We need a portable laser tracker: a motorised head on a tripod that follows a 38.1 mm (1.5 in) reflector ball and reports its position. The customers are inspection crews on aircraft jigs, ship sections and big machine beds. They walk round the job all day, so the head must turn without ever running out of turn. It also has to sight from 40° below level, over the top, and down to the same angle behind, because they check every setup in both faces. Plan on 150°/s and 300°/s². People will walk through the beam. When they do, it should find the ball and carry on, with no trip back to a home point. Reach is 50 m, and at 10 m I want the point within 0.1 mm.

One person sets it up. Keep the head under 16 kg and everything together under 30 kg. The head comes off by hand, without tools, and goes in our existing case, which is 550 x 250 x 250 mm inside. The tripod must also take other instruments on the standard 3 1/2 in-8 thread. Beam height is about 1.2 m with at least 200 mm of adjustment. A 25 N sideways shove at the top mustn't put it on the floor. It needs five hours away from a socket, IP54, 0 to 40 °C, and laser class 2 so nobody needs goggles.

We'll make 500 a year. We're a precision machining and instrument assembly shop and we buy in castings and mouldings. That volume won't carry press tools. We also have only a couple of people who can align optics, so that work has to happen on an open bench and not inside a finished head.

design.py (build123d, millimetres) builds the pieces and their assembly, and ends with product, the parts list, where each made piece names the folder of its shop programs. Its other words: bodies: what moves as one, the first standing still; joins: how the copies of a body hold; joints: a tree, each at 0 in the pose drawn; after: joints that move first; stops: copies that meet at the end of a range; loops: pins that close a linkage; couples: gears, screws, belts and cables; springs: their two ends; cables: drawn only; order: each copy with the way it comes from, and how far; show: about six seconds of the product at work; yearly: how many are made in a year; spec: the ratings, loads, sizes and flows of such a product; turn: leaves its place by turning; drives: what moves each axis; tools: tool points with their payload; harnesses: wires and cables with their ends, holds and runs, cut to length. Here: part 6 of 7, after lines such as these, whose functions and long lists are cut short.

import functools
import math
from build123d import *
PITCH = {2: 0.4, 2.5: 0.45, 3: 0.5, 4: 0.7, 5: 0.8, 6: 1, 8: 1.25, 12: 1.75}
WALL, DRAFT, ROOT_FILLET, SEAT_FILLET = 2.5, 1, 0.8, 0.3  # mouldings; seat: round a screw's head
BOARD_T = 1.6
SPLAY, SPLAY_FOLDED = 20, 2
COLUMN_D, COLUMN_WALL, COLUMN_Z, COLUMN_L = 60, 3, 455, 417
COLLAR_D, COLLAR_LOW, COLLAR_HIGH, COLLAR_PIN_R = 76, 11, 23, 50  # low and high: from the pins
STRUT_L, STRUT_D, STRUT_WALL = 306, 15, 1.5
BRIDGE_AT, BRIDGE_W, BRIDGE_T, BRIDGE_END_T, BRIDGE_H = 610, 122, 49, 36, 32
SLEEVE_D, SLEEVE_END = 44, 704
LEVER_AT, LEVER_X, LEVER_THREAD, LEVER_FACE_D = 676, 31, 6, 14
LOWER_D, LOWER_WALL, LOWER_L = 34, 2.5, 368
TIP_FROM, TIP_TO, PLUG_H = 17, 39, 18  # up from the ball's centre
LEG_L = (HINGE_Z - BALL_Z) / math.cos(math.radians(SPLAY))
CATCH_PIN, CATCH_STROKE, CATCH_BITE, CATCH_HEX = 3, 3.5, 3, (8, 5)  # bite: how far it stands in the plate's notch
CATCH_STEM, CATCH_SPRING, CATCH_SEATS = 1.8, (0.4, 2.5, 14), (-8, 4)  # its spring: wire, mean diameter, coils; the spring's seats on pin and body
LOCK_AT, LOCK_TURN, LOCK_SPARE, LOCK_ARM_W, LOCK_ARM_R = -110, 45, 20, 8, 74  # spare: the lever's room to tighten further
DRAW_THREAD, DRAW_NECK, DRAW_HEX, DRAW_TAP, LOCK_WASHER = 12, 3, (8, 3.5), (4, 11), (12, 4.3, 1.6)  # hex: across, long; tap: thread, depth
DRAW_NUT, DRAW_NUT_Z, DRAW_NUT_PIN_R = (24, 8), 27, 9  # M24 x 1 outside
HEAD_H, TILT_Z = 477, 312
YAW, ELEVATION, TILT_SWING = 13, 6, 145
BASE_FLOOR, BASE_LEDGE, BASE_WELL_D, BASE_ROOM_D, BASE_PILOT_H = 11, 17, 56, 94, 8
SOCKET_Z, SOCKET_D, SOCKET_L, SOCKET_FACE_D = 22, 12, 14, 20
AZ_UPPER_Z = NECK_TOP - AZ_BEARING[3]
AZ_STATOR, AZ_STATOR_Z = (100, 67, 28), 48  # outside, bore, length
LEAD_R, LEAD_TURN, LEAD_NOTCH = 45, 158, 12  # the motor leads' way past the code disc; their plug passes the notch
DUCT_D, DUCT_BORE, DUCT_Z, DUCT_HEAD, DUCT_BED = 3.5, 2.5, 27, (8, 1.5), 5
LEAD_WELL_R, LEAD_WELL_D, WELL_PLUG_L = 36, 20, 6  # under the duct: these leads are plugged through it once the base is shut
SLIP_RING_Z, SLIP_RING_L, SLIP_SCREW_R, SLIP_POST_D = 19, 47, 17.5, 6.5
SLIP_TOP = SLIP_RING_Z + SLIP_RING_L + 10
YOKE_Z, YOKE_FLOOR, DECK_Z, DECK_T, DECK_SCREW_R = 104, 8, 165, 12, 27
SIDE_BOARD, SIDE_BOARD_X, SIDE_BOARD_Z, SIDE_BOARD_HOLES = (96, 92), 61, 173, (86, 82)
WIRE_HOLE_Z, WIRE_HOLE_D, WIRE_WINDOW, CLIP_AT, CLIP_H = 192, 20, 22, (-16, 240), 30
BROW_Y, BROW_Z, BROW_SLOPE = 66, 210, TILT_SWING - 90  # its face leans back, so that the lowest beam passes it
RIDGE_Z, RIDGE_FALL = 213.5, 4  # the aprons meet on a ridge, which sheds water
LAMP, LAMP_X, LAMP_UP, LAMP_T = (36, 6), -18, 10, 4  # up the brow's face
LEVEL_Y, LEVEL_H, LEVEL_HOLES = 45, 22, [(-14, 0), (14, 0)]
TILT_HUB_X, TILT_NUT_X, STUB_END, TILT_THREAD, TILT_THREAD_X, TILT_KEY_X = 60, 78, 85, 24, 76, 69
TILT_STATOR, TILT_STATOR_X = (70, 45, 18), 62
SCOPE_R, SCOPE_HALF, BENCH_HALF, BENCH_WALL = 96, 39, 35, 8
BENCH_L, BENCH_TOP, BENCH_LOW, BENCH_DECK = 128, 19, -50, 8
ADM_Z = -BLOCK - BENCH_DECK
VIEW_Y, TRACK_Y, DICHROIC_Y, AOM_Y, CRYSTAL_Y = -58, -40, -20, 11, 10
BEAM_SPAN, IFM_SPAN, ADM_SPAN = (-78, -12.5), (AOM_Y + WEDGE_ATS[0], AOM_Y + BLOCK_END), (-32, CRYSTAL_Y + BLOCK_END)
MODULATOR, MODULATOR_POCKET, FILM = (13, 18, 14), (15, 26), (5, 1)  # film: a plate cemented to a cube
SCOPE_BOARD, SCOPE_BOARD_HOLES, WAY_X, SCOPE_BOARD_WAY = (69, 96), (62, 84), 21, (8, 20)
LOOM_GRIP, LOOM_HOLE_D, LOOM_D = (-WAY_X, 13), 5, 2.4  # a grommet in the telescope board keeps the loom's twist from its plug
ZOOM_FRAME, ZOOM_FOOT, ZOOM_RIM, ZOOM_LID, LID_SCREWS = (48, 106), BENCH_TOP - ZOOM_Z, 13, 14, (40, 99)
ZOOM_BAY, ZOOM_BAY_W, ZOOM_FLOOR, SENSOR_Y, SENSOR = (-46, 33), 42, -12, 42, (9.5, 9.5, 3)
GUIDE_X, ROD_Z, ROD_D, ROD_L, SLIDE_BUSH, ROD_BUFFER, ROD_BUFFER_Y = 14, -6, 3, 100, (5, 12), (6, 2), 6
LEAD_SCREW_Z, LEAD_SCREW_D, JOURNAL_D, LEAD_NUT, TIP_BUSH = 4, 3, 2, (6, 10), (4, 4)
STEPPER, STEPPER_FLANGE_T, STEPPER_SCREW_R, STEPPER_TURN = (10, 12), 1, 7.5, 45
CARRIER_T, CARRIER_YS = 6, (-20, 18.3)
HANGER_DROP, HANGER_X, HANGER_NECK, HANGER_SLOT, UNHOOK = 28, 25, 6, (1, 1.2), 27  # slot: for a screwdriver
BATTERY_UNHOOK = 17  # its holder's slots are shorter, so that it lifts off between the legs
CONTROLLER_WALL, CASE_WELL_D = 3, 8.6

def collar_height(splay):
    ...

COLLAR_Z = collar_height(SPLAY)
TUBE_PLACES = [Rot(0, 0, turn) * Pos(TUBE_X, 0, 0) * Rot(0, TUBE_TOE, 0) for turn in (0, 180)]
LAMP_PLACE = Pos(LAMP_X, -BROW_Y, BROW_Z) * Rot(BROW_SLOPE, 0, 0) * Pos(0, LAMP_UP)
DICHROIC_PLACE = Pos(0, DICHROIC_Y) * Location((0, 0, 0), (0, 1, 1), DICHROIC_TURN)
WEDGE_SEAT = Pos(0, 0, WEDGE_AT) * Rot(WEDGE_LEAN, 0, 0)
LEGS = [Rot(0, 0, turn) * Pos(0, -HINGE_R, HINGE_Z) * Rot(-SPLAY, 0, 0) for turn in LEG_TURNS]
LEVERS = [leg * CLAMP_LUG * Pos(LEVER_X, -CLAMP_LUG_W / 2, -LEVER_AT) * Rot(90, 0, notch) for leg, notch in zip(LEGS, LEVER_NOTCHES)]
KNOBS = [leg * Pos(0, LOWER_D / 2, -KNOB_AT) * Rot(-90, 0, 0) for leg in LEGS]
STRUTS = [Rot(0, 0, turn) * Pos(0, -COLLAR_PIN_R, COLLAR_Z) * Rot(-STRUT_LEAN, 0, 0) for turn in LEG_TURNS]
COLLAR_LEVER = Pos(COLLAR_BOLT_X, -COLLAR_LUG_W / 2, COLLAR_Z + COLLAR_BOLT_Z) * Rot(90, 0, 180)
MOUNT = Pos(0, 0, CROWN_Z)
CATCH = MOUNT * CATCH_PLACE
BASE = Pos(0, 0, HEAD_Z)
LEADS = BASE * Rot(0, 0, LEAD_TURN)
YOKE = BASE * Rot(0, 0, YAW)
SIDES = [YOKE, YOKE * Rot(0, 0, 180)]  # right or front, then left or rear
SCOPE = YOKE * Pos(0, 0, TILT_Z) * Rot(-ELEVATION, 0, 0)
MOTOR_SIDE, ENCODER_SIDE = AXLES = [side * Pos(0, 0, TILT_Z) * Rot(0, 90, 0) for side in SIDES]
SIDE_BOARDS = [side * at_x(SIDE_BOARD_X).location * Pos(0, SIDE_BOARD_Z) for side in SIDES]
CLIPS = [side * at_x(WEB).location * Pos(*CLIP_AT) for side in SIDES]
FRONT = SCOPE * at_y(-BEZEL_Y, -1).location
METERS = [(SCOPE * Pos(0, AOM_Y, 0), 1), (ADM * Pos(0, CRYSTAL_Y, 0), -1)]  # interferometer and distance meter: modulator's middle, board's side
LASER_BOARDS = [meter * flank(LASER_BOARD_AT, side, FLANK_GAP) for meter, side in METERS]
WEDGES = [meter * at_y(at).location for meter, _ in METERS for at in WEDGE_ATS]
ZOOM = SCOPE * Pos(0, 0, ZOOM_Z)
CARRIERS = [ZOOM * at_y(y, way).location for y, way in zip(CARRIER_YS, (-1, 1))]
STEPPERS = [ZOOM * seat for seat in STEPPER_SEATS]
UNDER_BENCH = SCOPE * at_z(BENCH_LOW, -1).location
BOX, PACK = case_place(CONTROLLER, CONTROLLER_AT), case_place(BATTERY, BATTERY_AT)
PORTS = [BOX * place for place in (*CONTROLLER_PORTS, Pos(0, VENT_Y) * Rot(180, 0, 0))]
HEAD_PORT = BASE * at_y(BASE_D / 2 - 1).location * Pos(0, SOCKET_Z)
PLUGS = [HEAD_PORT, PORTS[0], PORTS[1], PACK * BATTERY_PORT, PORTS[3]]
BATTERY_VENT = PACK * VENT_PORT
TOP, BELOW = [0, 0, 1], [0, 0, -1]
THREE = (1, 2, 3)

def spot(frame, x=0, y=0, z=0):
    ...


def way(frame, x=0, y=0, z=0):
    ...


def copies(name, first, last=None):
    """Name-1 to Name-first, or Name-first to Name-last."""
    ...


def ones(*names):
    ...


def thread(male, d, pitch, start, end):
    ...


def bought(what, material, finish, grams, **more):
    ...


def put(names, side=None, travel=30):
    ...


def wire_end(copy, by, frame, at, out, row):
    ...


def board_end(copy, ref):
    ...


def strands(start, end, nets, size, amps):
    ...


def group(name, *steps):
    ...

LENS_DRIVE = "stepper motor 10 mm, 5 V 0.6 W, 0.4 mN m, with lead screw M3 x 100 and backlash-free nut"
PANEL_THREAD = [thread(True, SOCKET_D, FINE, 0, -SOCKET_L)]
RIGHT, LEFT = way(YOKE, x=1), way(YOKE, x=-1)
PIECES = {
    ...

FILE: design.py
    "Tip bush": bought("oiled sintered bronze bush 2 x 4 x 4", "bronze", "bronze", 0.25),
    "Lens motor": bought(LENS_DRIVE, "steel", "zinc steel", 5),
    "Lead screw": bought(LENS_DRIVE, "steel", "stainless steel", 5),
    "Lead nut": bought(LENS_DRIVE, "brass", "brass", 1.7),
    "Display": bought("touch display module 3.2 in, 3.3 V 0.8 W", "glass", "#1c1d22 plastic", 45),
    "Head socket": bought("push-pull socket 8-pin, M12 x 1 body, IP68 with its O-ring", "brass", "chrome", 10, threads=PANEL_THREAD),
    # One shell with other inserts and keys: 8 pins for the sensor, 3 for the supply, 4 for network and air probe; so are the plugs
    "Socket": bought("push-pull panel socket, keyed, M12 x 1 body with flats 10.5 across, IP68 with its O-ring", "brass", "chrome", 10, threads=PANEL_THREAD),
    "Power button": bought("latching push switch 12 mm, 24 V 5 A", "steel", "stainless steel", 9, threads=PANEL_THREAD),
    "Socket washer": bought("toothed lock washer 12.2 x 15 x 0.5 for panel sockets", "bronze", "chrome", 0.3),
    "Socket nut": bought("panel nut M12 x 1", "brass", "chrome", 1.2, threads=[thread(False, SOCKET_D, 1, 0, 2.5)]),
    "Plug": bought("push-pull elbow plug", "brass", "#26262a plastic", 25),
    "Air probe": bought("air temperature and humidity probe 6 x 50, on its cable", "steel", "stainless steel", 6),
    "Cell pack": bought("lithium-ion pack 4S1P of high-energy pouch cells, 14.8 V 18.5 Ah, with protection, 7 A fuse and thermistor", "PVC", "blue plastic", 1020),
}

BEAM_OPTICS = ones("Objective cell", "Dichroic combiner") + copies("Beam splitter", 2) + ["Diode sleeve-3"]
METER_NAMES = [  # block, laser, board, the laser's sleeve, and what else goes in from above
    ("Interferometer block-1", "Interferometer laser-1", "Laser board-1", "Laser sleeve-1", ["Acousto-optic modulator-1"]),
    ("Distance meter block-1", "Distance meter laser-1", "Infrared board-1", "Infrared sleeve-1", ["Modulator crystal-1", "Fold mirror-3"]),
]
EYES = copies("Camera filter", 2) + copies("Illuminator window", 2)

BODIES = {
    "stand": ["Crown-1"],
    "base": ["Socket seal-8"] + ones("Base housing", "Base cap", "Base seal", "Lead duct", "Well plug", "Head socket", "Plug", "Azimuth motor stator", "Encoder board", "Slip ring case") + copies("Base screw", 6)
    + ones("Bearing cartridge", "Base dowel", "Azimuth head carrier", "Coupling plate") + copies("Cartridge screw", 6) + copies("Coupling screw", 3)
    + copies("Azimuth bearing outer", 2) + copies("Read head", 4) + copies("Azimuth encoder screw", 4) + copies("Slip ring screw", 3),
    "yoke": ones("Yoke", "Vertical shaft", "Bearing spacer", "Key", "Rotor sleeve", "Azimuth motor rotor", "Azimuth disc hub", "Azimuth nut", "Code disc", "Slip ring rotor", "Slip ring grommet",
                 "Nut lock screw", "Deck dowel", "Base labyrinth", "Level sensor", "Handle", "Drive board", "Processor board", "Motor housing", "Encoder housing", "Preload spring", "Bearing retainer", "Tilt motor stator")
    + copies("Azimuth bearing inner", 2) + copies("Deck screw", 6) + copies("Level screw", 2) + copies("Apron", 2) + copies("Status lamp", 2) + copies("Apron screw", 8) + copies("Handle screw", 4)
    + copies("Handle shim", 2) + copies("Sill gasket", 2)
    + copies("Apron gasket", 4) + copies("Apron insert", 8) + ones("Saddle seal") + copies("Grommet", 2) + copies("Cover insert", 2) + copies("Cover tip screw", 2) + copies("Cover washer", 16)
    + copies("Wire clip", 2) + copies("Side cover", 2) + copies("Cover gasket", 2) + copies("Cover screw", 14) + copies("Board screw", 8) + copies("Housing screw", 8) + copies("Tilt labyrinth", 2)
    + copies("Tilt bearing outer", 2) + copies("Retainer screw", 4) + copies("Buffer pin", 2) + copies("Tilt buffer", 2) + copies("Axis dowel", 5, 8)
    + ["Tilt head carrier-1", "Encoder board-2"] + copies("Read head", 5, 8) + copies("Tilt encoder screw", 4),
    "telescope": ones("Bench", "Front shell", "Rear shell", "Bezel", "Beam block", "Line filter", "Tracking board", "Overview camera", "Position detector", "Search board", "Reference wave plate",
                      "Reference reflector", "Analyser", "Zoom frame", "Lens barrel", "Front lens", "Lens ring", "Zoom board", "Image sensor", "Telescope board", "Loom grommet", "Stop pin",
                      "Rotor hub", "Tilt disc hub", "Tilt motor rotor", "Objective", "Expander lens", "Pinhole", "Notch filter", "Extender lens", "Modulator pin") + copies("Bragg screw", 2)
    + BEAM_OPTICS + EYES + copies("Window", 2) + copies("Shell screw", 8) + copies("Block screw", 6) + copies("Block dowel", 6) + copies("Flank spacer", 6) + copies("Flank screw", 6)
    + copies("Search camera", 2) + copies("Search board washer", 4) + copies("Search board screw", 4) + copies("Balance weight", 2) + copies("Weight screw", 4)
    + copies("Zoom frame screw", 4) + copies("Zoom board screw", 4) + copies("Lens motor screw", 4) + ["Fold mirror-4"]
    + copies("Telescope board screw", 4) + copies("Stub shaft", 2) + copies("Stub screw", 8) + copies("Axis dowel", 4) + copies("Tilt bearing inner", 2) + copies("Tilt nut", 2)
    + copies("Key", 2, 3) + copies("Nut lock screw", 2, 3) + ["Code disc-2", "Loom liner-1"],
    "lock": ones("Draw bolt", "Lock plate", "Lock grip", "Lock plate washer", "Lock screw"),
    "catch": ["Catch pin-1"],
    "collar": ["Collar-1"],
    "collar lever": ["Collar lever-1"],
    "controller": ones("Controller back", "Controller front", "Controller gasket", "Display", "Controller board", "Power button", "Vent") + copies("Bumper", 2)
    + copies("Controller board screw", 4) + copies("Socket", 4) + copies("Socket seal", 6) + copies("Socket nut", 6) + copies("Plug", 2, 3) + ["Plug-5"] + copies("Sealing washer", 4) + copies("Case screw", 4)
    + copies("Socket washer", 4) + copies("Hanger stud", 2) + copies("Hanger insert", 2),
    "battery": ones("Battery back", "Battery front", "Cell pack", "Cell pad", "Battery vent") + ["Socket-5", "Socket washer-5", "Socket seal-7", "Socket seal-9", "Plug-4"] + copies("Socket nut", 7, 8)
    + copies("Hanger stud", 3, 4) + copies("Hanger insert", 3, 4),
}
JOINS = [
    ["Column cap-1", "Column-1", "glue"], ["Bracket-1", "Column-1", "clamp"], ["Air probe-1", "Probe clip-1", "clamp"], ["Collar stop pin-1", "Column-1", "press"], ["Lock grip-1", "Lock plate-1", "glue"],
    ["Lock stop pin-1", "Mount seat-1", "press"],
    ["Azimuth motor stator-1", "Base housing-1", "glue"], ["Azimuth motor rotor-1", "Rotor sleeve-1", "glue"],
    ["Tilt motor stator-1", "Motor housing-1", "glue"], ["Tilt motor rotor-1", "Rotor hub-1", "glue"],
    ["Code disc-1", "Azimuth disc hub-1", "glue"], ["Code disc-2", "Tilt disc hub-1", "glue"],
    ["Slip ring grommet-1", "Vertical shaft-1", "press"], ["Slip ring rotor-1", "Slip ring grommet-1", "glue"],
    ["Encoder board-1", "Azimuth head carrier-1", "glue"], ["Encoder board-2", "Tilt head carrier-1", "glue"], ["Base dowel-1", "Base housing-1", "press"],
    *[[name, "Mount seat-1", "glue"] for name in copies("Seat pin", 3)], *[[name, "Bench-1" if k < 4 else "Yoke-1", "press"] for k, name in enumerate(copies("Axis dowel", 8))],
    ["Base labyrinth-1", "Yoke-1", "glue"], ["Tilt labyrinth-1", "Motor housing-1", "glue"], ["Tilt labyrinth-2", "Encoder housing-1", "glue"],
    ["Stop pin-1", "Bench-1", "press"], ["Bezel-1", "Front shell-1", "glue"], ["Window-1", "Bezel-1", "glue"], ["Window-2", "Front shell-1", "glue"],
    ["Display-1", "Controller front-1", "glue"], ["Cell pack-1", "Battery back-1", "glue"],
    ["Cell pad-1", "Cell pack-1", "glue"], ["Battery front-1", "Battery back-1", "weld"], ["Lead duct-1", "Azimuth motor stator-1", "glue"], ["Deck dowel-1", "Vertical shaft-1", "press"],
    # The inserts are knurled, and melted in
    *[[f"Hanger insert-{k}", "Controller back-1" if k < 3 else "Battery back-1", "press"] for k in (1, 2, 3, 4)],
    *[[f"Apron insert-{k + 1}", f"Apron-{k // 4 + 1}", "press"] for k in range(8)], *[[f"Cover insert-{k}", f"Side cover-{k}", "press"] for k in (1, 2)],
    # Medium thread locker, which a key undoes; the axes' and the handle's screws get it too
    *[[name, "Crown-1", "glue"] for name in copies("Hinge bolt", 6)], *[[name, "Base cap-1", "glue"] for name in copies("Coupling screw", 3) + ones("Well plug", "Head socket")],
    ["Draw nut-1", "Mount seat-1", "glue"], ["Lock screw-1", "Draw bolt-1", "glue"],
    *[[nut, name, "glue"] for nut, name in zip(copies("Socket nut", 8), copies("Socket", 4) + ["Power button-1", "Vent-1", "Socket-5", "Battery vent-1"])],
    *[[f"Ball stud-{k}", f"Leg tip-{k}", "glue"] for k in THREE], *[[f"Ball seat-{k}", f"Foot-{k}", "glue"] for k in THREE],
    *[[f"Hanger stud-{k}", f"Hanger insert-{k}", "glue"] for k in (1, 2, 3, 4)], *[["Lens barrel-1", name, "glue"] for name in ones("Zoom frame", "Lens ring")],
    ["Rear shell-1", "Front shell-1", "glue"],  # flange sealant that stays soft, also round both stub shafts and the stop pin; the screws hold the shells
    ["Loom liner-1", "Stub shaft-2", "snap"], *[[f"Tilt bearing inner-{k}", f"Stub shaft-{k}", "press"] for k in (1, 2)],
    *[[ring, "Vertical shaft-1", "press"] for ring in copies("Azimuth bearing inner", 2)],
    *[[plug, socket_name, "press"] for plug, socket_name in zip(copies("Plug", 5), ("Head socket-1", "Socket-1", "Socket-2", "Socket-5", "Socket-4"))],  # they latch
    *[[ring, "Bearing cartridge-1", "press"] for ring in copies("Azimuth bearing outer", 2)],
    ["Tilt bearing outer-1", "Motor housing-1", "glue"], ["Tilt bearing outer-2", "Encoder housing-1", "glue"],  # retaining compound, which sets under the spring's preload
    *[[f"Read head-{k + 1}", f"Encoder board-{k // 4 + 1}", "solder"] for k in range(8)],
    *[[name, f"Apron-{k}", "glue"] for k in (1, 2) for name in (f"Status lamp-{k}", *copies("Apron gasket", 2 * k - 1, 2 * k))], ["Saddle seal-1", "Apron-1", "glue"],
    *[[name, "Yoke-1", "glue"] for name in copies("Sill gasket", 2)], *[[name, "Yoke-1", "snap"] for name in copies("Grommet", 2)], ["Loom grommet-1", "Telescope board-1", "snap"],
    *[[f"Buffer pin-{k}", name, "press"] for k in (1, 2) for name in ("Motor housing-1", f"Tilt buffer-{k}")], *[[f"Cover gasket-{k}", f"Side cover-{k}", "glue"] for k in (1, 2)],
    *[[name, "Controller back-1", "glue"] for name in copies("Bumper", 2)],
    *[[name, "Beam block-1", "glue"] for name in BEAM_OPTICS], *[[name, "Bezel-1", "glue"] for name in EYES],
    ["Objective-1", "Objective cell-1", "glue"], *[[name, "Diode sleeve-3", "glue"] for name in ones("Expander lens", "Pinhole")], *[[name, "Bench-1", "press"] for name in copies("Block dowel", 6)],
    ["Extender lens-1", "Zoom frame-1", "glue"], ["Notch filter-1", "Beam splitter-1", "glue"],
    ["Line filter-1", "Beam splitter-2", "glue"], *[[name, "Polarising splitter-1", "glue"] for name in ones("Reference wave plate", "Analyser")],
    ["Reference reflector-1", "Interferometer block-1", "glue"], ["Fold mirror-4", "Zoom frame-1", "glue"], ["Image sensor-1", "Zoom board-1", "solder"],
    *[[name, "Tracking board-1", "solder"] for name in ones("Overview camera", "Position detector")], *[[name, "Search board-1", "solder"] for name in copies("Search camera", 2)],
]
COLLAR_FREE, CATCH_FREE = {"collar lever": 180}, {"catch": CATCH_STROKE}
COLLAR_RANGE = [round(COLUMN_Z + COLLAR_LOW - COLLAR_Z, 2), round(collar_height(SPLAY_FOLDED) - COLLAR_Z, 2)]
LEG_RANGE = [round(SLEEVE_END - LEG_L + TIP_TO, 2), round(BRIDGE_AT - LEG_L + TIP_TO + LOWER_L, 2)]
JOINTS = [
    {"name": "catch", "type": "slide", "on": "stand", "moves": "catch", "at": spot(CATCH), "axis": way(CATCH, z=1), "range": [0, CATCH_STROKE]},
    {"name": "lock", "type": "screw", "on": "stand", "moves": "lock", "at": spot(MOUNT, z=DRAW_NUT_Z), "axis": TOP, "pitch": PITCH[DRAW_THREAD], "range": [0, LOCK_TURN], "after": CATCH_FREE},
    {"name": "head off", "type": "slide", "on": "stand", "moves": "base", "at": spot(BASE), "axis": TOP, "range": [0, 20], "after": CATCH_FREE | {"lock": LOCK_TURN}, "comes_out": True, "holds_by": "hand"},
    {"name": "azimuth", "type": "hinge", "on": "base", "moves": "yoke", "at": spot(BASE, z=AZ_UPPER_Z), "axis": TOP},
    {"name": "tilt", "type": "hinge", "on": "yoke", "moves": "telescope", "at": spot(SCOPE), "axis": LEFT, "range": [90 - ELEVATION - TILT_SWING, 90 - ELEVATION + TILT_SWING]},
    # Controller and battery are unplugged, lifted until their studs are free, and then taken away outward
    {"name": "controller off", "type": "slide", "on": "stand", "moves": "controller", "at": spot(BOX), "axis": way(BOX, y=1), "range": [0, UNHOOK], "loose": True},
    {"name": "battery off", "type": "slide", "on": "stand", "moves": "battery", "at": spot(PACK), "axis": way(PACK, y=1), "range": [0, BATTERY_UNHOOK], "loose": True},
    {"name": "collar", "type": "slide", "on": "stand", "moves": "collar", "at": [0, 0, COLLAR_Z], "axis": TOP, "range": COLLAR_RANGE, "after": COLLAR_FREE,
     "holds_by": ["Collar-1", "Column-1"]},
    # The range of each lever and knob is the turn that frees its clamp; turned on, it comes out
    {"name": "collar lever", "type": "screw", "on": "collar", "moves": "collar lever", "at": spot(COLLAR_LEVER), "axis": way(COLLAR_LEVER, z=1), "pitch": 1, "range": [0, 180]},
]
STOPS = [
    *[{"joint": "catch", "at": at, "between": ["Catch pin-1", "Catch body-1"]} for at in (0, CATCH_STROKE)],
    {"joint": "lock", "at": 0, "between": ["Draw bolt-1", "Coupling plate-1"]},
    {"joint": "lock", "at": LOCK_TURN, "between": ["Lock plate-1", "Lock stop pin-1"]},
    {"joint": "head off", "at": 0, "between": ["Coupling plate-1", "Seat pin-1"]},
    {"joint": "collar", "at": COLLAR_RANGE[0], "between": ["Collar-1", "Column cap-1"]},
    {"joint": "collar", "at": COLLAR_RANGE[1], "between": ["Collar-1", "Collar stop pin-1"]},
]
LOOPS, LEG_STEPS = [], []
for n, leg, strut, lever, knob in zip(THREE, LEGS, STRUTS, LEVERS, KNOBS):
    caps, tubes, forks, pins = (copies(name, 2 * n - 1, 2 * n) for name in ("Leg cap", "Leg tube", "Strut fork", "Strut pin"))
    washers, bushes, springs, bolts = (copies(name, 2 * n - 1, 2 * n) for name in ("Thrust washer", "Hinge bush", "Hinge spring", "Hinge bolt"))
    clamp, lower, plug, tip, rod, pads = f"Leg clamp-{n}", f"Lower leg-{n}", f"Leg plug-{n}", f"Leg tip-{n}", f"Strut tube-{n}", copies("Foot pad", 3 * n - 2, 3 * n)
    BODIES |= {
        f"leg {n}": [clamp, *caps, *tubes, *washers, *bushes], f"lower leg {n}": [lower, plug, tip, f"Ball stud-{n}"], f"foot {n}": [f"Foot-{n}", f"Ball seat-{n}", *pads],
        f"strut {n}": [rod, *forks, *pins], f"clamp lever {n}": [f"Clamp lever-{n}"], f"lock knob {n}": [f"Lock knob-{n}"],
    }
    JOINS += [[tube, end, "glue"] for tube, cap in zip(tubes, caps) for end in (cap, clamp)] + [[end, lower, "glue"] for end in (plug, tip)]
    JOINS += [[fork, rod, "glue"] for fork in forks] + [[pin, fork, "press"] for pin, fork in zip(pins, forks)] + [[pad, f"Foot-{n}", "glue"] for pad in pads]
    JOINS += [[bush, cap, "press"] for bush, cap in zip(bushes, caps)]
    JOINTS += [
        # Leg and strut swing only as far as the collar's two stops let them
        {"name": f"leg {n}", "type": "hinge", "on": "stand", "moves": f"leg {n}", "at": spot(leg), "axis": way(leg, x=1)},
        {"name": f"strut {n}", "type": "hinge", "on": "collar", "moves": f"strut {n}", "at": spot(strut), "axis": way(leg, x=1)},
        {"name": f"clamp lever {n}", "type": "screw", "on": f"leg {n}", "moves": f"clamp lever {n}", "at": spot(lever), "axis": way(lever, z=1), "pitch": 1, "range": [0, 180]},
        {"name": f"lock knob {n}", "type": "screw", "on": f"leg {n}", "moves": f"lock knob {n}", "at": spot(knob), "axis": way(knob, z=1), "pitch": 1.25, "range": [0, 360]},
        {"name": f"extend {n}", "type": "slide", "on": f"leg {n}", "moves": f"lower leg {n}", "at": spot(leg, z=-LEVER_AT), "axis": way(leg, z=-1), "range": LEG_RANGE,
         "after": {f"clamp lever {n}": 180, f"lock knob {n}": 360}, "holds_by": [f"Lock knob-{n}", lower]},  # the lever's slit sleeve carries the load, and the knob backs it up
        # A foot tips further toward its leg's own axis than away from it
        {"name": f"foot {n}", "type": "ball", "on": f"lower leg {n}", "moves": f"foot {n}", "at": spot(leg, z=-LEG_L), "axis": TOP, "range": [-12, 12], "holds_by": [f"Ball seat-{n}", f"Ball stud-{n}"]},
    ]
    STOPS += [{"joint": f"extend {n}", "at": at, "between": [end, clamp]} for at, end in zip(LEG_RANGE, (tip, plug))]
    LOOPS += [{"between": [f"strut {n}", f"leg {n}"], "at": spot(strut, z=-STRUT_L), "axis": way(leg, x=1)}]
    LEG_STEPS += [
        group(f"strut {n}", put(rod), put(forks[0], way(strut, z=1)), put(forks[1], way(strut, z=-1))), put(f"@strut {n}", way(strut, z=-1)), put(pins[0], way(leg, x=1), 20),
        group(f"leg {n}", put(clamp), *[put(name, way(leg * place, z=1), 40) for names in (tubes, caps) for name, place in zip(names, TUBE_PLACES)],
              put(bushes[0], way(leg, x=1), 40), put(bushes[1], way(leg, x=-1), 40),
              put(washers[0], way(leg, x=-1)), put(washers[1], way(leg, x=1)), put(lower, way(leg, z=-1), 260), put(plug, way(leg, z=1)), put(tip, way(leg, z=-1)),
              group(f"foot {n}", put(f"Foot-{n}"), {"put": [f"Ball stud-{n}"], "turn": {"at": spot(leg, z=-LEG_L), "axis": way(leg, x=1), "angle": SPLAY}, "from": BELOW, "travel": 60},
                    put(f"Ball seat-{n}", BELOW), put(pads, BELOW)),
              put(f"@foot {n}", way(leg, z=-1)), put(f"Clamp lever-{n}", way(lever, z=1), 40), put(f"Lock knob-{n}", way(knob, z=1))),
        put(f"@leg {n}", way(leg, y=-1), 120), put(springs[0], way(leg, x=1)), put(springs[1], way(leg, x=-1)),
        put(bolts[0], way(leg, x=1), 60), put(bolts[1], way(leg, x=-1), 60), put(pins[1], way(leg, x=1), 20),
    ]

SCOPE_UP, SCOPE_DOWN, SCOPE_FORE, SCOPE_AFT = way(SCOPE, z=1), way(SCOPE, z=-1), way(SCOPE, y=-1), way(SCOPE, y=1)
METER_STEPS, WEDGE_WAYS = [], {name: way(place * WEDGE_SEAT, z=1) for name, place in zip(copies("Steering wedge", 4), WEDGES)}
for n, place, (bar, laser, board, sleeve, own) in zip((1, 2), LASER_BOARDS, METER_NAMES):
    spacers, screws, rings, wedges, locks = (copies(name, 2 * n - 1, 2 * n) for name in ("Flank spacer", "Flank screw", "Wedge ring", "Steering wedge", "Wedge screw"))
    sleeves, lenses, diodes = [sleeve, f"Diode sleeve-{n}"], copies("Collimator", 2 * n - 1, 2 * n), [laser, f"Photodetector-{n}"]
    cell, from_above, outward = f"Collimator cell-{n}", [*own, f"Fold mirror-{n}", f"Polarising splitter-{n}", f"Quarter-wave plate-{n}"], way(place, z=1)
    BODIES["telescope"] += [bar, board, cell, *from_above, *sleeves, *lenses, *diodes, *rings, *wedges, *locks, f"Isolator-{n}", f"Lead bush-{n}"]
    JOINS += [[name, bar, "glue"] for name in (*from_above, *sleeves, f"Isolator-{n}")] + [[f"Lead bush-{n}", bar, "press"]] + [[wedge, ring, "glue"] for wedge, ring in zip(wedges, rings)]
    JOINS += [[name, holder, "glue"] for name, holder in ((cell, sleeve), *zip(lenses, (cell, sleeves[1])), *zip(diodes, sleeves))] + [[name, board, "solder"] for name in diodes]
    pivot = [put("Modulator pin-1", SCOPE_DOWN)] if n == 1 else []
    reference = [put("Reference wave plate-1", LEFT), put("Reference reflector-1", LEFT), put("Analyser-1", RIGHT)] if n == 1 else []
    bragg = [put(copies("Bragg screw", 2), LEFT)] if n == 1 else []  # with the laser lit they rock the modulator to its brightest shifted beam; only then is it bonded
    steering = [step for wedge, ring in zip(wedges[::-1], rings[::-1]) for step in (group(ring.lower(), put(ring), put(wedge, WEDGE_WAYS[wedge])), put(f"@{ring.lower()}", SCOPE_FORE, 35))]
    METER_STEPS += [group(f"meter {n}", put(bar), *pivot, *steering, put(locks, LEFT), put(f"Isolator-{n}", SCOPE_AFT), put(from_above, SCOPE_UP), put(f"Lead bush-{n}", RIGHT), *reference,
                          group(f"focused laser {n}", put(sleeve), put(laser, outward), group(f"cell {n}", put(cell), put(lenses[0], outward)), put(f"@cell {n}", way(place, z=-1))),
                          put(f"@focused laser {n}", outward), *[put(names, outward) for names in (sleeves[1], lenses[1], diodes[1], spacers, board, screws)], *bragg)]

LENS_AXES, LENS_TRAVEL, COUPLES, CARRIER_STEPS = ("zoom", "focus"), {}, [], []
LENS_STOPS = [[(ZOOM_BAY[0], "Zoom frame-1"), (ROD_BUFFER_Y - ROD_BUFFER[1] / 2, "Rod buffer-1")], [(ROD_BUFFER_Y + ROD_BUFFER[1] / 2, "Rod buffer-2"), (ZOOM_BAY[1], "Zoom frame-1")]]

for n, axis, y, carrier, motor, stops in zip((1, 2), LENS_AXES, CARRIER_YS, CARRIERS, STEPPERS, LENS_STOPS):
    plate, bush, nut, screw, lens = f"Lens carrier-{n}", f"Slide bush-{n}", f"Lead nut-{n}", f"Lead screw-{n}", f"{axis.title()} lens-1"
    ends = [face - y + side * SLIDE_BUSH[1] / 2 for (face, _), side in zip(stops, (1, -1))]
    LENS_TRAVEL[axis], iris = ends[1] - ends[0], ["Aperture stop-1"] * (axis == "focus")
    BODIES["telescope"] += [f"{name}-{n}" for name in ("Guide rod", "Rod buffer", "Tip bush", "Lens motor")]
    BODIES |= {f"{axis} group": [plate, bush, nut, lens, *iris], f"{axis} screw": [screw]}
    JOINS += [[name, plate, "glue"] for name in (bush, nut, lens, *iris)] + [[f"{name}-{n}", "Zoom frame-1", "glue"] for name in ("Guide rod", "Tip bush")] + [[f"Rod buffer-{n}", f"Guide rod-{n}", "press"]]
    JOINTS += [
        {"name": axis, "type": "slide", "on": "telescope", "moves": f"{axis} group", "at": spot(carrier, GUIDE_X, ROD_Z), "axis": SCOPE_AFT, "range": ends},
        {"name": f"{axis} screw", "type": "hinge", "on": "telescope", "moves": f"{axis} screw", "at": spot(motor), "axis": SCOPE_FORE},
    ]
    STOPS += [{"joint": axis, "at": at, "between": [bush, name]} for at, (_, name) in zip(ends, stops)]
    COUPLES += [{"follows": f"{axis} screw", "drive": axis, "ratio": 360 / PITCH[LEAD_SCREW_D], "between": [screw, nut], "unit": True}]
    CARRIER_STEPS += [group(f"{axis} group", put(plate), put([bush, lens], way(carrier, z=1)), *[put(name, way(carrier, z=-1)) for name in iris]), put(f"@{axis} group", SCOPE_UP)]
ZOOM_STEPS = group(
    "zoom camera", put("Zoom frame-1"), put("Extender lens-1", SCOPE_AFT), put("Fold mirror-4", SCOPE_UP), put(copies("Tip bush", 2), SCOPE_FORE), *CARRIER_STEPS, put(copies("Rod buffer", 2), SCOPE_UP),
    put(copies("Guide rod", 2), SCOPE_FORE, 110), *[put([f"Lens motor-{n}", f"Lead screw-{n}", f"Lead nut-{n}"], SCOPE_AFT, 110) for n in (1, 2)], put(copies("Lens motor screw", 4), SCOPE_AFT),
    put("Lens barrel-1", SCOPE_FORE), put("Front lens-1", SCOPE_FORE), put("Lens ring-1", SCOPE_FORE),
    group("zoom board", put("Zoom board-1"), put("Image sensor-1", SCOPE_DOWN)), put("@zoom board", SCOPE_UP), put(copies("Zoom board screw", 4), SCOPE_UP),
)
TELESCOPE_STEPS = group(
    "telescope", put("Bench-1"), put(copies("Block dowel", 4), SCOPE_UP, 40), put(copies("Block dowel", 5, 6), SCOPE_DOWN, 40),
    group("beam block", put("Beam block-1"), group("expander", put("Diode sleeve-3"), put("Expander lens-1", SCOPE_FORE), put("Pinhole-1", SCOPE_FORE)), put("@expander", SCOPE_AFT),
          put(copies("Beam splitter", 2), SCOPE_UP), put("Dichroic combiner-1", way(SCOPE * DICHROIC_PLACE, z=1)), put(ones("Line filter", "Notch filter"), RIGHT),
          group("objective", put("Objective cell-1"), put("Objective-1", SCOPE_FORE)), put("@objective", SCOPE_FORE),
          group("tracking board", put("Tracking board-1"), put(ones("Overview camera", "Position detector"), LEFT)),
          put(copies("Flank spacer", 5, 6), RIGHT), put("@tracking board", RIGHT), put(copies("Flank screw", 5, 6), RIGHT)),
    *METER_STEPS, put("@beam block", SCOPE_UP, 45), put("@meter 1", SCOPE_UP, 40), put(copies("Block screw", 4), SCOPE_UP, 45), put("@meter 2", SCOPE_DOWN, 40), put(copies("Block screw", 5, 6), SCOPE_DOWN, 45),
    # With the bench still open, both beams are steered through the pinhole and the objective is focused
    group("search board", put("Search board-1"), put(copies("Search camera", 2), SCOPE_FORE)),
    put(copies("Search board washer", 4), SCOPE_FORE), put("@search board", SCOPE_FORE), put(copies("Search board screw", 4), SCOPE_FORE),
    group("telescope board", put("Telescope board-1"), put("Loom grommet-1", SCOPE_DOWN)), put("@telescope board", SCOPE_DOWN), put(copies("Telescope board screw", 4), SCOPE_DOWN),
    ZOOM_STEPS, put("@zoom camera", SCOPE_UP), put(copies("Zoom frame screw", 4), SCOPE_UP, 50), put(copies("Balance weight", 2), SCOPE_UP), put(copies("Weight screw", 4), SCOPE_UP, 40),
    group("front shell", put("Front shell-1"), put(["Bezel-1", "Window-2"], SCOPE_FORE), put(["Window-1"] + EYES, SCOPE_FORE)),
    put("@front shell", SCOPE_FORE, 100), put("Rear shell-1", SCOPE_AFT, 100), put(copies("Shell screw", 4), RIGHT), put(copies("Shell screw", 5, 8), LEFT),
)
HEAD_STEPS = group(
    "head", put("Base housing-1"), put("Base dowel-1", BELOW), put("Bearing cartridge-1", TOP), put(copies("Cartridge screw", 6), TOP, 70),
    put(["Azimuth bearing outer-1", "Azimuth bearing inner-1"], TOP), put("Vertical shaft-1", TOP, 140), put("Bearing spacer-1", BELOW, 125),
    put(["Azimuth bearing outer-2", "Azimuth bearing inner-2"], BELOW, 80), {"put": ["Key-1"], "path": [way(YOKE, x=8), [0, 0, -50]]}, put("Rotor sleeve-1", BELOW, 70),
    put(ones("Azimuth motor stator", "Azimuth motor rotor"), BELOW, 60), put("Lead duct-1", BELOW),
    group("azimuth disc", put("Azimuth disc hub-1"), put("Code disc-1", BELOW)), put("@azimuth disc", BELOW), put("Azimuth nut-1", BELOW), put("Nut lock screw-1", RIGHT, 10),
    group("base cap", put("Base cap-1"), put("Coupling plate-1", BELOW), put(copies("Coupling screw", 3), BELOW), put("Socket seal-8", way(HEAD_PORT, z=1)), put("Head socket-1", way(HEAD_PORT, z=1)),
          put("Base seal-1", TOP), put(ones("Slip ring case", "Slip ring rotor"), TOP), put(copies("Slip ring screw", 3), TOP, 70), put("Slip ring grommet-1", TOP),
          group("azimuth encoder", put("Encoder board-1"), put(copies("Read head", 4), TOP), put("Azimuth head carrier-1", BELOW)),
          put("@azimuth encoder", TOP, 70), put(copies("Azimuth encoder screw", 4), TOP, 40)),
    put("@base cap", BELOW, 70), put(copies("Base screw", 6), BELOW, 50), put("Well plug-1", BELOW),
    put("Deck dowel-1", TOP),
    group("yoke", put("Yoke-1"), put("Base labyrinth-1", BELOW), put("Grommet-1", RIGHT, 45), put("Grommet-2", LEFT, 45)), put("@yoke", TOP, 90), put(copies("Deck screw", 6), TOP), put("Level sensor-1", TOP), put(copies("Level screw", 2), TOP),
    *[step for k, side in enumerate(SIDES, 1) for step in (
        group(f"apron {k}", put(f"Apron-{k}"), {"put": [f"Status lamp-{k}"], "path": [way(side * LAMP_PLACE, z=-2.7), way(side, y=65, z=-23)]},
              put(copies("Apron insert", 4 * k - 3, 4 * k - 2), way(side, x=1)), put(copies("Apron insert", 4 * k - 1, 4 * k), way(side, x=-1)), put(f"Apron gasket-{2 * k - 1}", way(side, x=1)),
              put(f"Apron gasket-{2 * k}", way(side, x=-1)), *[put("Saddle seal-1", way(side * Rot(RIDGE_FALL, 0, 0), y=1))] * (k == 1)),
        put(f"Sill gasket-{k}", way(side, y=-1)), put(f"@apron {k}", way(side * Rot(RIDGE_FALL, 0, 0), y=-1), 80))],
    put(copies("Apron screw", 4), RIGHT, 55), put(copies("Apron screw", 5, 8), LEFT, 55),
    TELESCOPE_STEPS, put("@telescope", TOP, 270),
    put(ones("Stub shaft", "Stop pin"), RIGHT, 60), put(copies("Stub screw", 4), RIGHT, 60), put("Stub shaft-2", LEFT, 60), put(copies("Stub screw", 5, 8), LEFT, 60),
    put(copies("Axis dowel", 2) + copies("Axis dowel", 5, 6), RIGHT, 60), put(copies("Axis dowel", 3, 4) + copies("Axis dowel", 7, 8), LEFT, 60),
    group("motor housing", put("Motor housing-1"), put(["Tilt labyrinth-1"] + copies("Buffer pin", 2), LEFT), put(copies("Tilt buffer", 2), LEFT)), put("@motor housing", RIGHT, 60), put(copies("Housing screw", 4), RIGHT, 45),
    group("encoder housing", put("Encoder housing-1"), put("Tilt labyrinth-2", RIGHT)), put("@encoder housing", LEFT, 60), put(copies("Housing screw", 5, 8), LEFT, 45),
    # The handle closes the frame before the bearings are sprung and bonded
    put("Handle-1", TOP), put(copies("Handle shim", 2), TOP), put(copies("Handle screw", 2), RIGHT, 40), put(copies("Handle screw", 3, 4), LEFT, 40),
    put(["Tilt bearing outer-2", "Tilt bearing inner-2"], LEFT, 45), put("Bearing retainer-1", LEFT), put(copies("Retainer screw", 4), LEFT, 35),
    {"put": ["Key-3"], "path": [way(SCOPE, z=-6), way(YOKE, x=-30)]},
    group("tilt encoder", put("Encoder board-2"), put(copies("Read head", 5, 8), LEFT), put("Tilt head carrier-1", RIGHT)), put("@tilt encoder", LEFT), put(copies("Tilt encoder screw", 4), LEFT, 35),
    group("tilt disc", put("Tilt disc hub-1"), put("Code disc-2", RIGHT)), put("@tilt disc", LEFT),
    group("left nut", put("Tilt nut-2"), put("Nut lock screw-3", BELOW)), put("@left nut", LEFT), put("Loom liner-1", LEFT, 70),
    put("Preload spring-1", RIGHT, 45), put(["Tilt bearing outer-1", "Tilt bearing inner-1"], RIGHT, 45), {"put": ["Key-2"], "path": [way(SCOPE, z=-6), way(YOKE, x=30)]},
    put("Rotor hub-1", RIGHT), put(ones("Tilt motor stator", "Tilt motor rotor"), RIGHT), group("right nut", put("Tilt nut-1"), put("Nut lock screw-2", BELOW)), put("@right nut", RIGHT),
    put("Wire clip-1", RIGHT, 40), put("Wire clip-2", LEFT, 40),
    put("Drive board-1", RIGHT), put(copies("Board screw", 4), RIGHT, 35), put("Processor board-1", LEFT), put(copies("Board screw", 5, 8), LEFT, 35),
    *[step for k, out, inward in ((1, RIGHT, LEFT), (2, LEFT, RIGHT)) for step in (
        group(f"cover {k}", put(f"Side cover-{k}"), put([f"Cover insert-{k}", f"Cover gasket-{k}"], inward)), put(f"@cover {k}", out, 40),
        *[put(copies(name, 7 * k - 6, 7 * k), out, 45) for name in ("Cover washer", "Cover screw")], put(f"Cover washer-{14 + k}", inward, 10), put(f"Cover tip screw-{k}", inward, 35))],
)
BOX_OUT, BOX_IN, PACK_OUT, PACK_IN = way(BOX, z=1), way(BOX, z=-1), way(PACK, z=1), way(PACK, z=-1)
CONTROLLER_STEPS = group(
    "controller", put("Controller back-1"), put(copies("Hanger insert", 2), BOX_IN), put(copies("Hanger stud", 2), BOX_IN), put("Controller board-1", BOX_OUT, 40),
    put(copies("Controller board screw", 4), BOX_OUT, 40), put(copies("Socket seal", 5), way(PORTS[0], z=1)), put(copies("Socket", 4) + ["Power button-1"], way(PORTS[0], z=1)),
    {"put": copies("Socket washer", 4), "path": [way(PORTS[0], z=CONTROLLER_WALL - SOCKET_L - 0.1), way(BOX, z=30)]},
    put(copies("Socket nut", 5), way(PORTS[0], z=-1), 13), put("Socket seal-6", BOX_IN), put("Vent-1", BOX_IN), put("Socket nut-6", BOX_OUT, 40),
    group("controller front", put("Controller front-1"), put(ones("Display", "Controller gasket"), BOX_IN)), put("@controller front", BOX_OUT),
    put(copies("Sealing washer", 4), BOX_IN, 45), put(copies("Case screw", 4), BOX_IN, 45), put("Bumper-1", way(BOX, y=1)), put("Bumper-2", way(BOX, y=-1)),
)
BATTERY_STEPS = group(
    "battery", put("Battery back-1"), put(copies("Hanger insert", 3, 4), PACK_IN), put(copies("Hanger stud", 3, 4), PACK_IN), put("Socket seal-7", way(PLUGS[3], z=1)),
    put("Socket-5", way(PLUGS[3], z=1)), *[{"put": [name], "path": [way(PLUGS[3], z=-12), way(PACK, z=30)]} for name in ("Socket washer-5", "Socket nut-7")],
    put("Socket seal-9", way(BATTERY_VENT, z=1)), put("Battery vent-1", way(BATTERY_VENT, z=1)), {"put": ["Socket nut-8"], "path": [way(BATTERY_VENT, z=-12), way(PACK, z=30)]},
    put("Cell pack-1", PACK_OUT), put("Cell pad-1", PACK_OUT), put("Battery front-1", PACK_OUT),
)

SUPPLY, DATA, AZ_PHASES, AZ_SIGNALS = ["+24V", "+24V", "GND", "GND"], ["TX+", "TX-", "RX+", "RX-"], ["AZ_U", "AZ_V", "AZ_W"], ["+5V", "GND", "ANGLE+", "ANGLE-"]
CELL_NETS, BUTTON_NETS, NETWORK, PROBE_NETS = ["VBAT", "GND", "NTC"], ["VIN", "VFUSED"], ["LAN_TX-", "LAN_TX+", "LAN_RX-", "LAN_RX+"], ["+3V3", "GND", "AIR_SCL", "AIR_SDA"]
DISPLAY_NETS = ["+3V3", "GND", "LCD_SCK", "LCD_MOSI", "LCD_MISO", "LCD_CS", "LCD_DC", "LCD_LIGHT", "TOUCH_CS", "TOUCH_IRQ"]
LINK, TILT_PHASES, LEVEL_NETS = ["+12V", "+12V", "GND", "GND", "CAN_H", "CAN_L"], ["TILT_U", "TILT_V", "TILT_W"], ["+5V", "GND", "LEVEL_SCL", "LEVEL_SDA", "LEVEL_READY"]
LOOM, TILT_SIGNALS = LINK + ["USB-", "USB+", "SYNC"], ["+5V", "GND", "TILT_ANGLE+", "TILT_ANGLE-"]
INFRARED_NETS, COIL_NETS = ["+5V", "GND", "SIGNAL+", "SIGNAL-", "ON", "MONITOR"], ["A+", "A-", "B-", "B+"]
LASER_NETS = INFRARED_NETS + ["WARMTH", "LOCKER", "HEAT", "COOL"]
TRACK_NETS = ["+3V3", "GND", "VIEW-", "VIEW+", "+5V", "SPOT1", "SPOT2", "SPOT3", "SPOT4"]
SEARCH_NETS, ZOOM_NETS = ["+5V", "GND", "EYE1-", "EYE1+", "EYE2-", "EYE2+", "FLASH"], ["+5V", "GND", "ZOOM-", "ZOOM+", "SCL", "SDA", "SYNC"]
HEAD_PLUGS = {  # of each board: place and nets
    "Drive board": {"J1": ((0, -1), SUPPLY + AZ_PHASES), "J2": ((CLIP_AT[0], 40), TILT_PHASES), "J3": ((2, 39), LINK)},
    "Processor board": {"J1": ((19, 12), LINK), "J2": ((0, 0), DATA + AZ_SIGNALS), "J3": ((-29, 40), TILT_SIGNALS), "J4": ((-19, 12), LEVEL_NETS),
                        "J5": ((19, 27), ["+5V", "GND", "LAMP1"]), "J6": ((-19, 27), ["+5V", "GND", "LAMP2"]), "J7": ((-14, 40), LOOM)},
    "Telescope board": {"J1": ((-13, 0), LOOM), "J2": ((0, -44), ZOOM_NETS), "J5": ((13, 0), TRACK_NETS), "J6": ((0, 44), SEARCH_NETS),
                        **{ref: ((x, -44), nets[:2] + [f"{colour}_{net}" for net in nets[2:]]) for ref, x, colour, nets in (("J3", 17, "RED", LASER_NETS), ("J4", -18, "IR", INFRARED_NETS))},
                        "J7": ((22, 22), ["SOUND", "GND"]), "J8": ((22, -22), ["TONE", "GND"])},
    "Laser board": {"J1": ((24.5, 0), LASER_NETS)},
    "Infrared board": {"J1": ((21.5, 0), INFRARED_NETS)},
    "Tracking board": {"J1": ((24.5, 0), TRACK_NETS)},
    "Search board": {"J1": ((0, -18.5), SEARCH_NETS)},
    "Zoom board": {"J1": ((0, 49.5), ZOOM_NETS), **{ref: ((x, 38), [f"{axis.upper()}_{net}" for net in COIL_NETS]) for ref, x, axis in zip(("J2", "J3"), (GUIDE_X, -GUIDE_X), LENS_AXES)}},
}


def through_grommet(board, ref):
    """A harness's own lane from the yoke's middle through a grommet and a side board's window, and over to its plug."""
    window = SIDE_BOARDS[board == "Processor board"] * Pos(0, WIRE_HOLE_Z - SIDE_BOARD_Z)
    toward = (Vector(HEAD_PLUGS[board][ref][0]) - (0, WIRE_HOLE_Z - SIDE_BOARD_Z)).normalized()
    return [spot(window, r * toward.X, r * toward.Y, z) for r, z in ((4.5, -23), (4.5, -6), (4.5, 10), (12, 19))]


def processor_leads(name, ref, end, after, run, amps, **more):
    """From a unit in the yoke's middle."""
    return {"name": name, "after": after, "ends": {"unit": end, "board": board_end("Processor board-1", ref) | {"after": "Board screw-8"} | more.pop("plug", {})},
            "runs": [{"via": ["unit", *run, *through_grommet("Processor board", ref), "board"], "cover": "twisted"}],
            "wires": strands("unit", "board", HEAD_PLUGS["Processor board"][ref][1], "AWG28", amps), **more}


def scope_leads(copy, ref, run, amps, **more):
    """From a board on the bench to the telescope board; the run's points are the telescope's."""
    nets = [a if a == b else f"{a}>{b}" for a, b in zip(HEAD_PLUGS[copy[:-2]]["J1"][1], HEAD_PLUGS["Telescope board"][ref][1])]
    return {"name": f"{copy} leads", "after": "Telescope board screw-4",
            "ends": {"unit": board_end(copy, "J1") | {"keyed": f"label {ref}"}, "board": board_end("Telescope board-1", ref) | {"keyed": f"label {ref}"}},
            "runs": [{"via": ["unit", *[spot(SCOPE, *item) if isinstance(item, tuple) else item for item in run], "board"], "cover": "twisted"}],
            "wires": strands("unit", "board", nets, "AWG30", amps), **more}


def modulator_lead(copy, ref, meter, length, points):
    """Through its bush, and down through the telescope board."""
    toward_way = way(SCOPE, y=math.copysign(1, HEAD_PLUGS["Telescope board"][ref][0][1]))
    return {"name": f"{copy} lead", "after": "Telescope board screw-4",
            "ends": {"unit": wire_end(copy, "lead", meter, (MODULATOR[0] / 2, 0, 0), (1, 0, 0), (0, 1, 0)), "board": board_end("Telescope board-1", ref) | {"exit": toward_way}},
            "runs": [["unit", length, *[spot(SCOPE, *point) for point in points], "board"]], "cables": [{"kind": "coax 50 ohm", "d": 1.13, "from": "board", "to": "unit", "amps": 0.1}]}


def service_bow(side):
    return [spot(YOKE, side * x, y, z) for x, y, z in ((4, 0, DECK_Z), (6, -16, WIRE_HOLE_Z - 3), (15, -38, WIRE_HOLE_Z - 3), (26, -18, WIRE_HOLE_Z - 4))]


def phase_plug(side):
    """An inline pair, plugged under the shut base and pushed back in through the well."""
    return {"by": "JST PH 3", "body": "base", "at": spot(LEADS, LEAD_WELL_R - 2, 0, BASE_LEDGE + 5.5), "out": way(LEADS, y=side), "row": way(LEADS, x=1)}


def socket_leads(name, nets, x, amps):
    """From the slip ring's case to the head socket's solder cups."""
    return {"name": f"Socket {name} leads", "after": "Slip ring screw-3",
            "ends": {"ring": wire_end("Slip ring case-1", "lead", BASE, (x, 5, SLIP_RING_Z), (0, 0, -1), (1, 0, 0)),
                     "socket": wire_end("Head socket-1", "solder", HEAD_PORT, (-x, 0, -SOCKET_L), (0, 0, -1), (1, 0, 0)) | {"pitch": 1.2}},
            "runs": [{"via": ["ring", 50, "socket"], "cover": "twisted"}], "wires": strands("ring", "socket", nets, "AWG28", amps)}


def lens_motor_leads(k, ref):
    (x, y), nets = HEAD_PLUGS["Zoom board"][ref]
    at = (ZOOM_FRAME[1] + STEPPER[1]) / 2
    return {"name": f"Lens motor-{k} leads", "after": "Zoom board screw-4",
            "ends": {"motor": wire_end(f"Lens motor-{k}", "lead", ZOOM, (x, at, LEAD_SCREW_Z + STEPPER[0] / 2), (0, 0, 1), (0, 1, 0)), "board": board_end("Zoom board-1", ref) | {"keyed": f"label {ref}"}},
            "runs": [["motor", 37, spot(ZOOM, x, at - 4, 22), spot(ZOOM, x, y + 7, 29), "board"]], "wires": strands("motor", "board", nets, "AWG30", 0.12)}


HEAD_HARNESSES = [
    socket_leads("supply", SUPPLY, 0, 1), socket_leads("TX", DATA[:2], -3.6, 0.05), socket_leads("RX", DATA[2:], 3.6, 0.05),
    {"name": "Azimuth motor leads", "after": "Nut lock screw-1",
     "ends": {"motor": wire_end("Azimuth motor stator-1", "lead", LEADS, (LEAD_R, 0, AZ_STATOR_Z), (0, 0, -1), (0, 1, 0)),
              "plug": phase_plug(1) | {"mates": "Slip ring phase leads.plug", "fitted_in_place": True}},
     "runs": [["motor", 85, spot(LEADS, LEAD_R, 0, DUCT_Z), spot(LEADS, LEAD_R - 2, 0, 14), spot(LEADS, LEAD_WELL_R, 2, 8.5), spot(LEADS, LEAD_WELL_R, 7, 15), "plug"]],
     "wires": strands("motor", "plug", AZ_PHASES, "AWG26", 1.8)},
    {"name": "Slip ring phase leads", "after": "Slip ring screw-3",
     "ends": {"ring": wire_end("Slip ring case-1", "lead", LEADS, (7, 4, SLIP_RING_Z), (0, 0, -1), (0, 1, 0)), "plug": phase_plug(-1) | {"mates": "Azimuth motor leads.plug"}},
     "runs": [{"via": ["plug", 60, "ring"], "cover": "twisted"}],
     "wires": strands("plug", "ring", AZ_PHASES, "AWG26", 1.8)},
    {"name": "Azimuth encoder leads", "after": "Slip ring screw-3",
     "ends": {"ring": wire_end("Slip ring case-1", "lead", BASE, (7, -4, SLIP_RING_Z), (0, 0, -1), (0, 1, 0)), "board": board_end("Encoder board-1", "J1")},
     "runs": [{"via": ["ring", 80, spot(BASE, 16, -4, BASE_FLOOR + 2), spot(BASE, 24, 3, BASE_FLOOR + 6), spot(BASE, 25, 13, BASE_LEDGE + 5), spot(BASE, 34, 10, BASE_LEDGE + 6), "board"], "cover": "twisted"}],
     "wires": strands("ring", "board", AZ_SIGNALS, "AWG28", 0.2)},
    # The rotor's leads lie free in the shaft, with a bow over the deck that lets the base cap come off
    {"name": "Slip ring power leads", "after": "Deck screw-6",
     "ends": {"ring": wire_end("Slip ring rotor-1", "lead", YOKE, (0, 1.5, SLIP_TOP), (0, 0, 1), (1, 0, 0)), "board": board_end("Drive board-1", "J1") | {"after": "Board screw-4"}},
     "runs": [{"via": ["ring", 270, *service_bow(1), *through_grommet("Drive board", "J1"), "board"], "cover": "twisted"}], "wires": strands("ring", "board", SUPPLY + AZ_PHASES, "AWG26", 1.8)},
    processor_leads("Slip ring signal leads", "J2", wire_end("Slip ring rotor-1", "lead", YOKE, (0, -1.5, SLIP_TOP), (0, 0, 1), (1, 0, 0)), "Deck screw-6", [270, *service_bow(-1)], 0.2),
    processor_leads("Link", "J1", board_end("Drive board-1", "J3") | {"after": "Board screw-4"}, "Deck screw-6", [114, *through_grommet("Drive board", "J3")[::-1], "deck", 110], 0.6,
                    holds={"deck": {"by": "glue", "on": "Yoke-1", "at": spot(YOKE, 0, -18.5, DECK_Z + DECK_T + 1.5), "along": LEFT}}, plug={"keyed": "not needed: wired pin to pin"}),
    processor_leads("Level leads", "J4", wire_end("Level sensor-1", "lead", YOKE, (0, LEVEL_Y - 10, WIRE_HOLE_Z), (0, -1, 0), (0, 0, 1)), "Level screw-2", [112, spot(YOKE, -12, 14, WIRE_HOLE_Z)], 0.04),
    *[processor_leads(f"Status lamp-{k} leads", f"J{4 + k}", wire_end(f"Status lamp-{k}", "lead", SIDES[k - 1] * LAMP_PLACE, (0, 0, -WALL - LAMP_T), (0, 0, -1), (1, 0, 0)), f"@apron {k}",
                      [length, spot(SIDES[k - 1], LAMP_X, -44, BROW_Z - 3), spot(YOKE, -24, y, WIRE_HOLE_Z + 6)], 0.04, plug={"keyed": "not needed: both lamps show the same"})
      for k, y, length in ((1, -14, 126), (2, 14, 144))],
    {"name": "Tilt motor leads", "after": "Board screw-4",
     "ends": {"motor": wire_end("Tilt motor stator-1", "lead", MOTOR_SIDE, (26, -14, TILT_STATOR_X + TILT_STATOR[2]), (0, 0, 1), (0, 1, 0)), "drive": board_end("Drive board-1", "J2")},
     "holds": {"clip": {"by": "Wire clip-1", "at": spot(CLIPS[0], z=CLIP_H), "along": BELOW}},
     "runs": [["motor", 55, "clip", 36, "drive"]], "wires": strands("motor", "drive", TILT_PHASES, "AWG26", 1.5)},
    {"name": "Tilt encoder leads", "after": "Board screw-8", "ends": {"encoder": board_end("Encoder board-2", "J1"), "processor": board_end("Processor board-1", "J3") | {"keyed": "not needed: wired pin to pin"}},
     "runs": [{"via": ["encoder", 95, spot(SIDES[1], 65, -36, 275), spot(SIDES[1], 77, -28, 232), "processor"], "cover": "twisted"}],
     "wires": strands("encoder", "processor", [a if a == b else f"{a}>{b}" for a, b in zip(AZ_SIGNALS, TILT_SIGNALS)], "AWG28", 0.2)},
    # Nine finely stranded wires, one to a contact; the two for the cameras' USB are a twisted pair.
    # They lie loose and straight with the telescope at the zenith, and so twist 145 degrees each way in the liner
    {"name": "Telescope loom", "after": "Telescope board screw-4",
     "ends": {"scope": board_end("Telescope board-1", "J1"), "processor": board_end("Processor board-1", "J7") | {"after": "Board screw-8", "fitted_in_place": True}},
     "holds": {"grip": {"by": "Loom grommet-1", "at": spot(UNDER_BENCH, *LOOM_GRIP, BOARD_T / 2), "along": SCOPE_UP},
               "clip": {"by": "Wire clip-2", "at": spot(CLIPS[1], z=CLIP_H), "along": BELOW, "after": "Board screw-8"}},
     "runs": [["scope", 32, spot(SCOPE, -18, -6, -66), "grip", 188, spot(SCOPE, -WAY_X + 2, 0, -12), spot(SCOPE, -BENCH_HALF), spot(SCOPE, -STUB_END), spot(YOKE, -94, 2, TILT_Z - 20), "clip", 36, "processor"]],
     "wires": strands("scope", "processor", LOOM, "AWG30 flex", 0.4)},
    scope_leads("Zoom board-1", "J2", [55, (0, 64, 48), (0, 67, 30), "block", 75, (0, 68, -30), (0, 62, -50)], 0.4, after="Zoom frame screw-4",
                holds={"block": {"by": "glue", "on": "Interferometer block-1", "at": spot(SCOPE, 0, IFM_SPAN[1] + 1.3, 8), "along": SCOPE_DOWN}}),
    scope_leads("Laser board-1", "J3", [75, (20, 82, -8), (19, 76, -30), (17, 63, -50)], 0.25),
    scope_leads("Infrared board-1", "J4", [45, (-20, 75, -39), (-18, 64, -51)], 0.06),
    scope_leads("Tracking board-1", "J5", [85, (WAY_X, -7, -10), (WAY_X - 1, -5, BENCH_LOW), (18, -3, -65)], 0.16),
    scope_leads("Search board-1", "J6", [50, (0, -73, -38), (0, -62, -52)], 0.4),
    lens_motor_leads(1, "J2"), lens_motor_leads(2, "J3"),
    modulator_lead("Acousto-optic modulator-1", "J7", METERS[0][0], 90, [(14, AOM_Y, 0), (WAY_X + 2, 8, -12), (WAY_X + 2.5, -1, -46), (WAY_X + 2, -11, -56)]),
    modulator_lead("Modulator crystal-1", "J8", METERS[1][0], 50, [(14, CRYSTAL_Y, ADM_Z), (WAY_X, 8, -39), (WAY_X + 1, 5, -48), (WAY_X + 1, 11, -56)]),
]

product = {
    "name": "Absolute laser tracker on a tripod",
    "yearly": 500,
    "pieces": PIECES,
    "bodies": BODIES,
    "joins": JOINS,
    "joints": JOINTS,
    "stops": STOPS,
    "loops": LOOPS,
    "couples": COUPLES,
    "springs": [{"copy": "Catch spring-1", "from": ["stand", spot(CATCH, z=CATCH_SEATS[1])], "to": ["catch", spot(CATCH, z=CATCH_SEATS[0])]}],
    "drives": [  # the axes' peaks are those at the drive board's limit of 2 A, which its plugs set; 360 degrees/s2 asks 0.4 and 0.12 N m
        {"joint": "azimuth", "by": ones("Azimuth motor stator", "Azimuth motor rotor"), "rated": 1.6, "peak": 1.75, "speed": 180, "brake": False},
        {"joint": "tilt", "by": ones("Tilt motor stator", "Tilt motor rotor"), "rated": 0.5, "peak": 0.65, "speed": 180, "brake": False},
        *[{"joint": axis, "by": [f"Lens motor-{n}", f"Lead screw-{n}"], "rated": 1.2, "peak": 1.8, "speed": 20, "brake": False} for n, axis in enumerate(LENS_AXES, 1)],  # the screws lock themselves
    ],
    "tools": [{"on": "Window-1", "at": spot(FRONT, z=6), "payload_kg": 0}],  # the beam leaves here; the head carries nothing
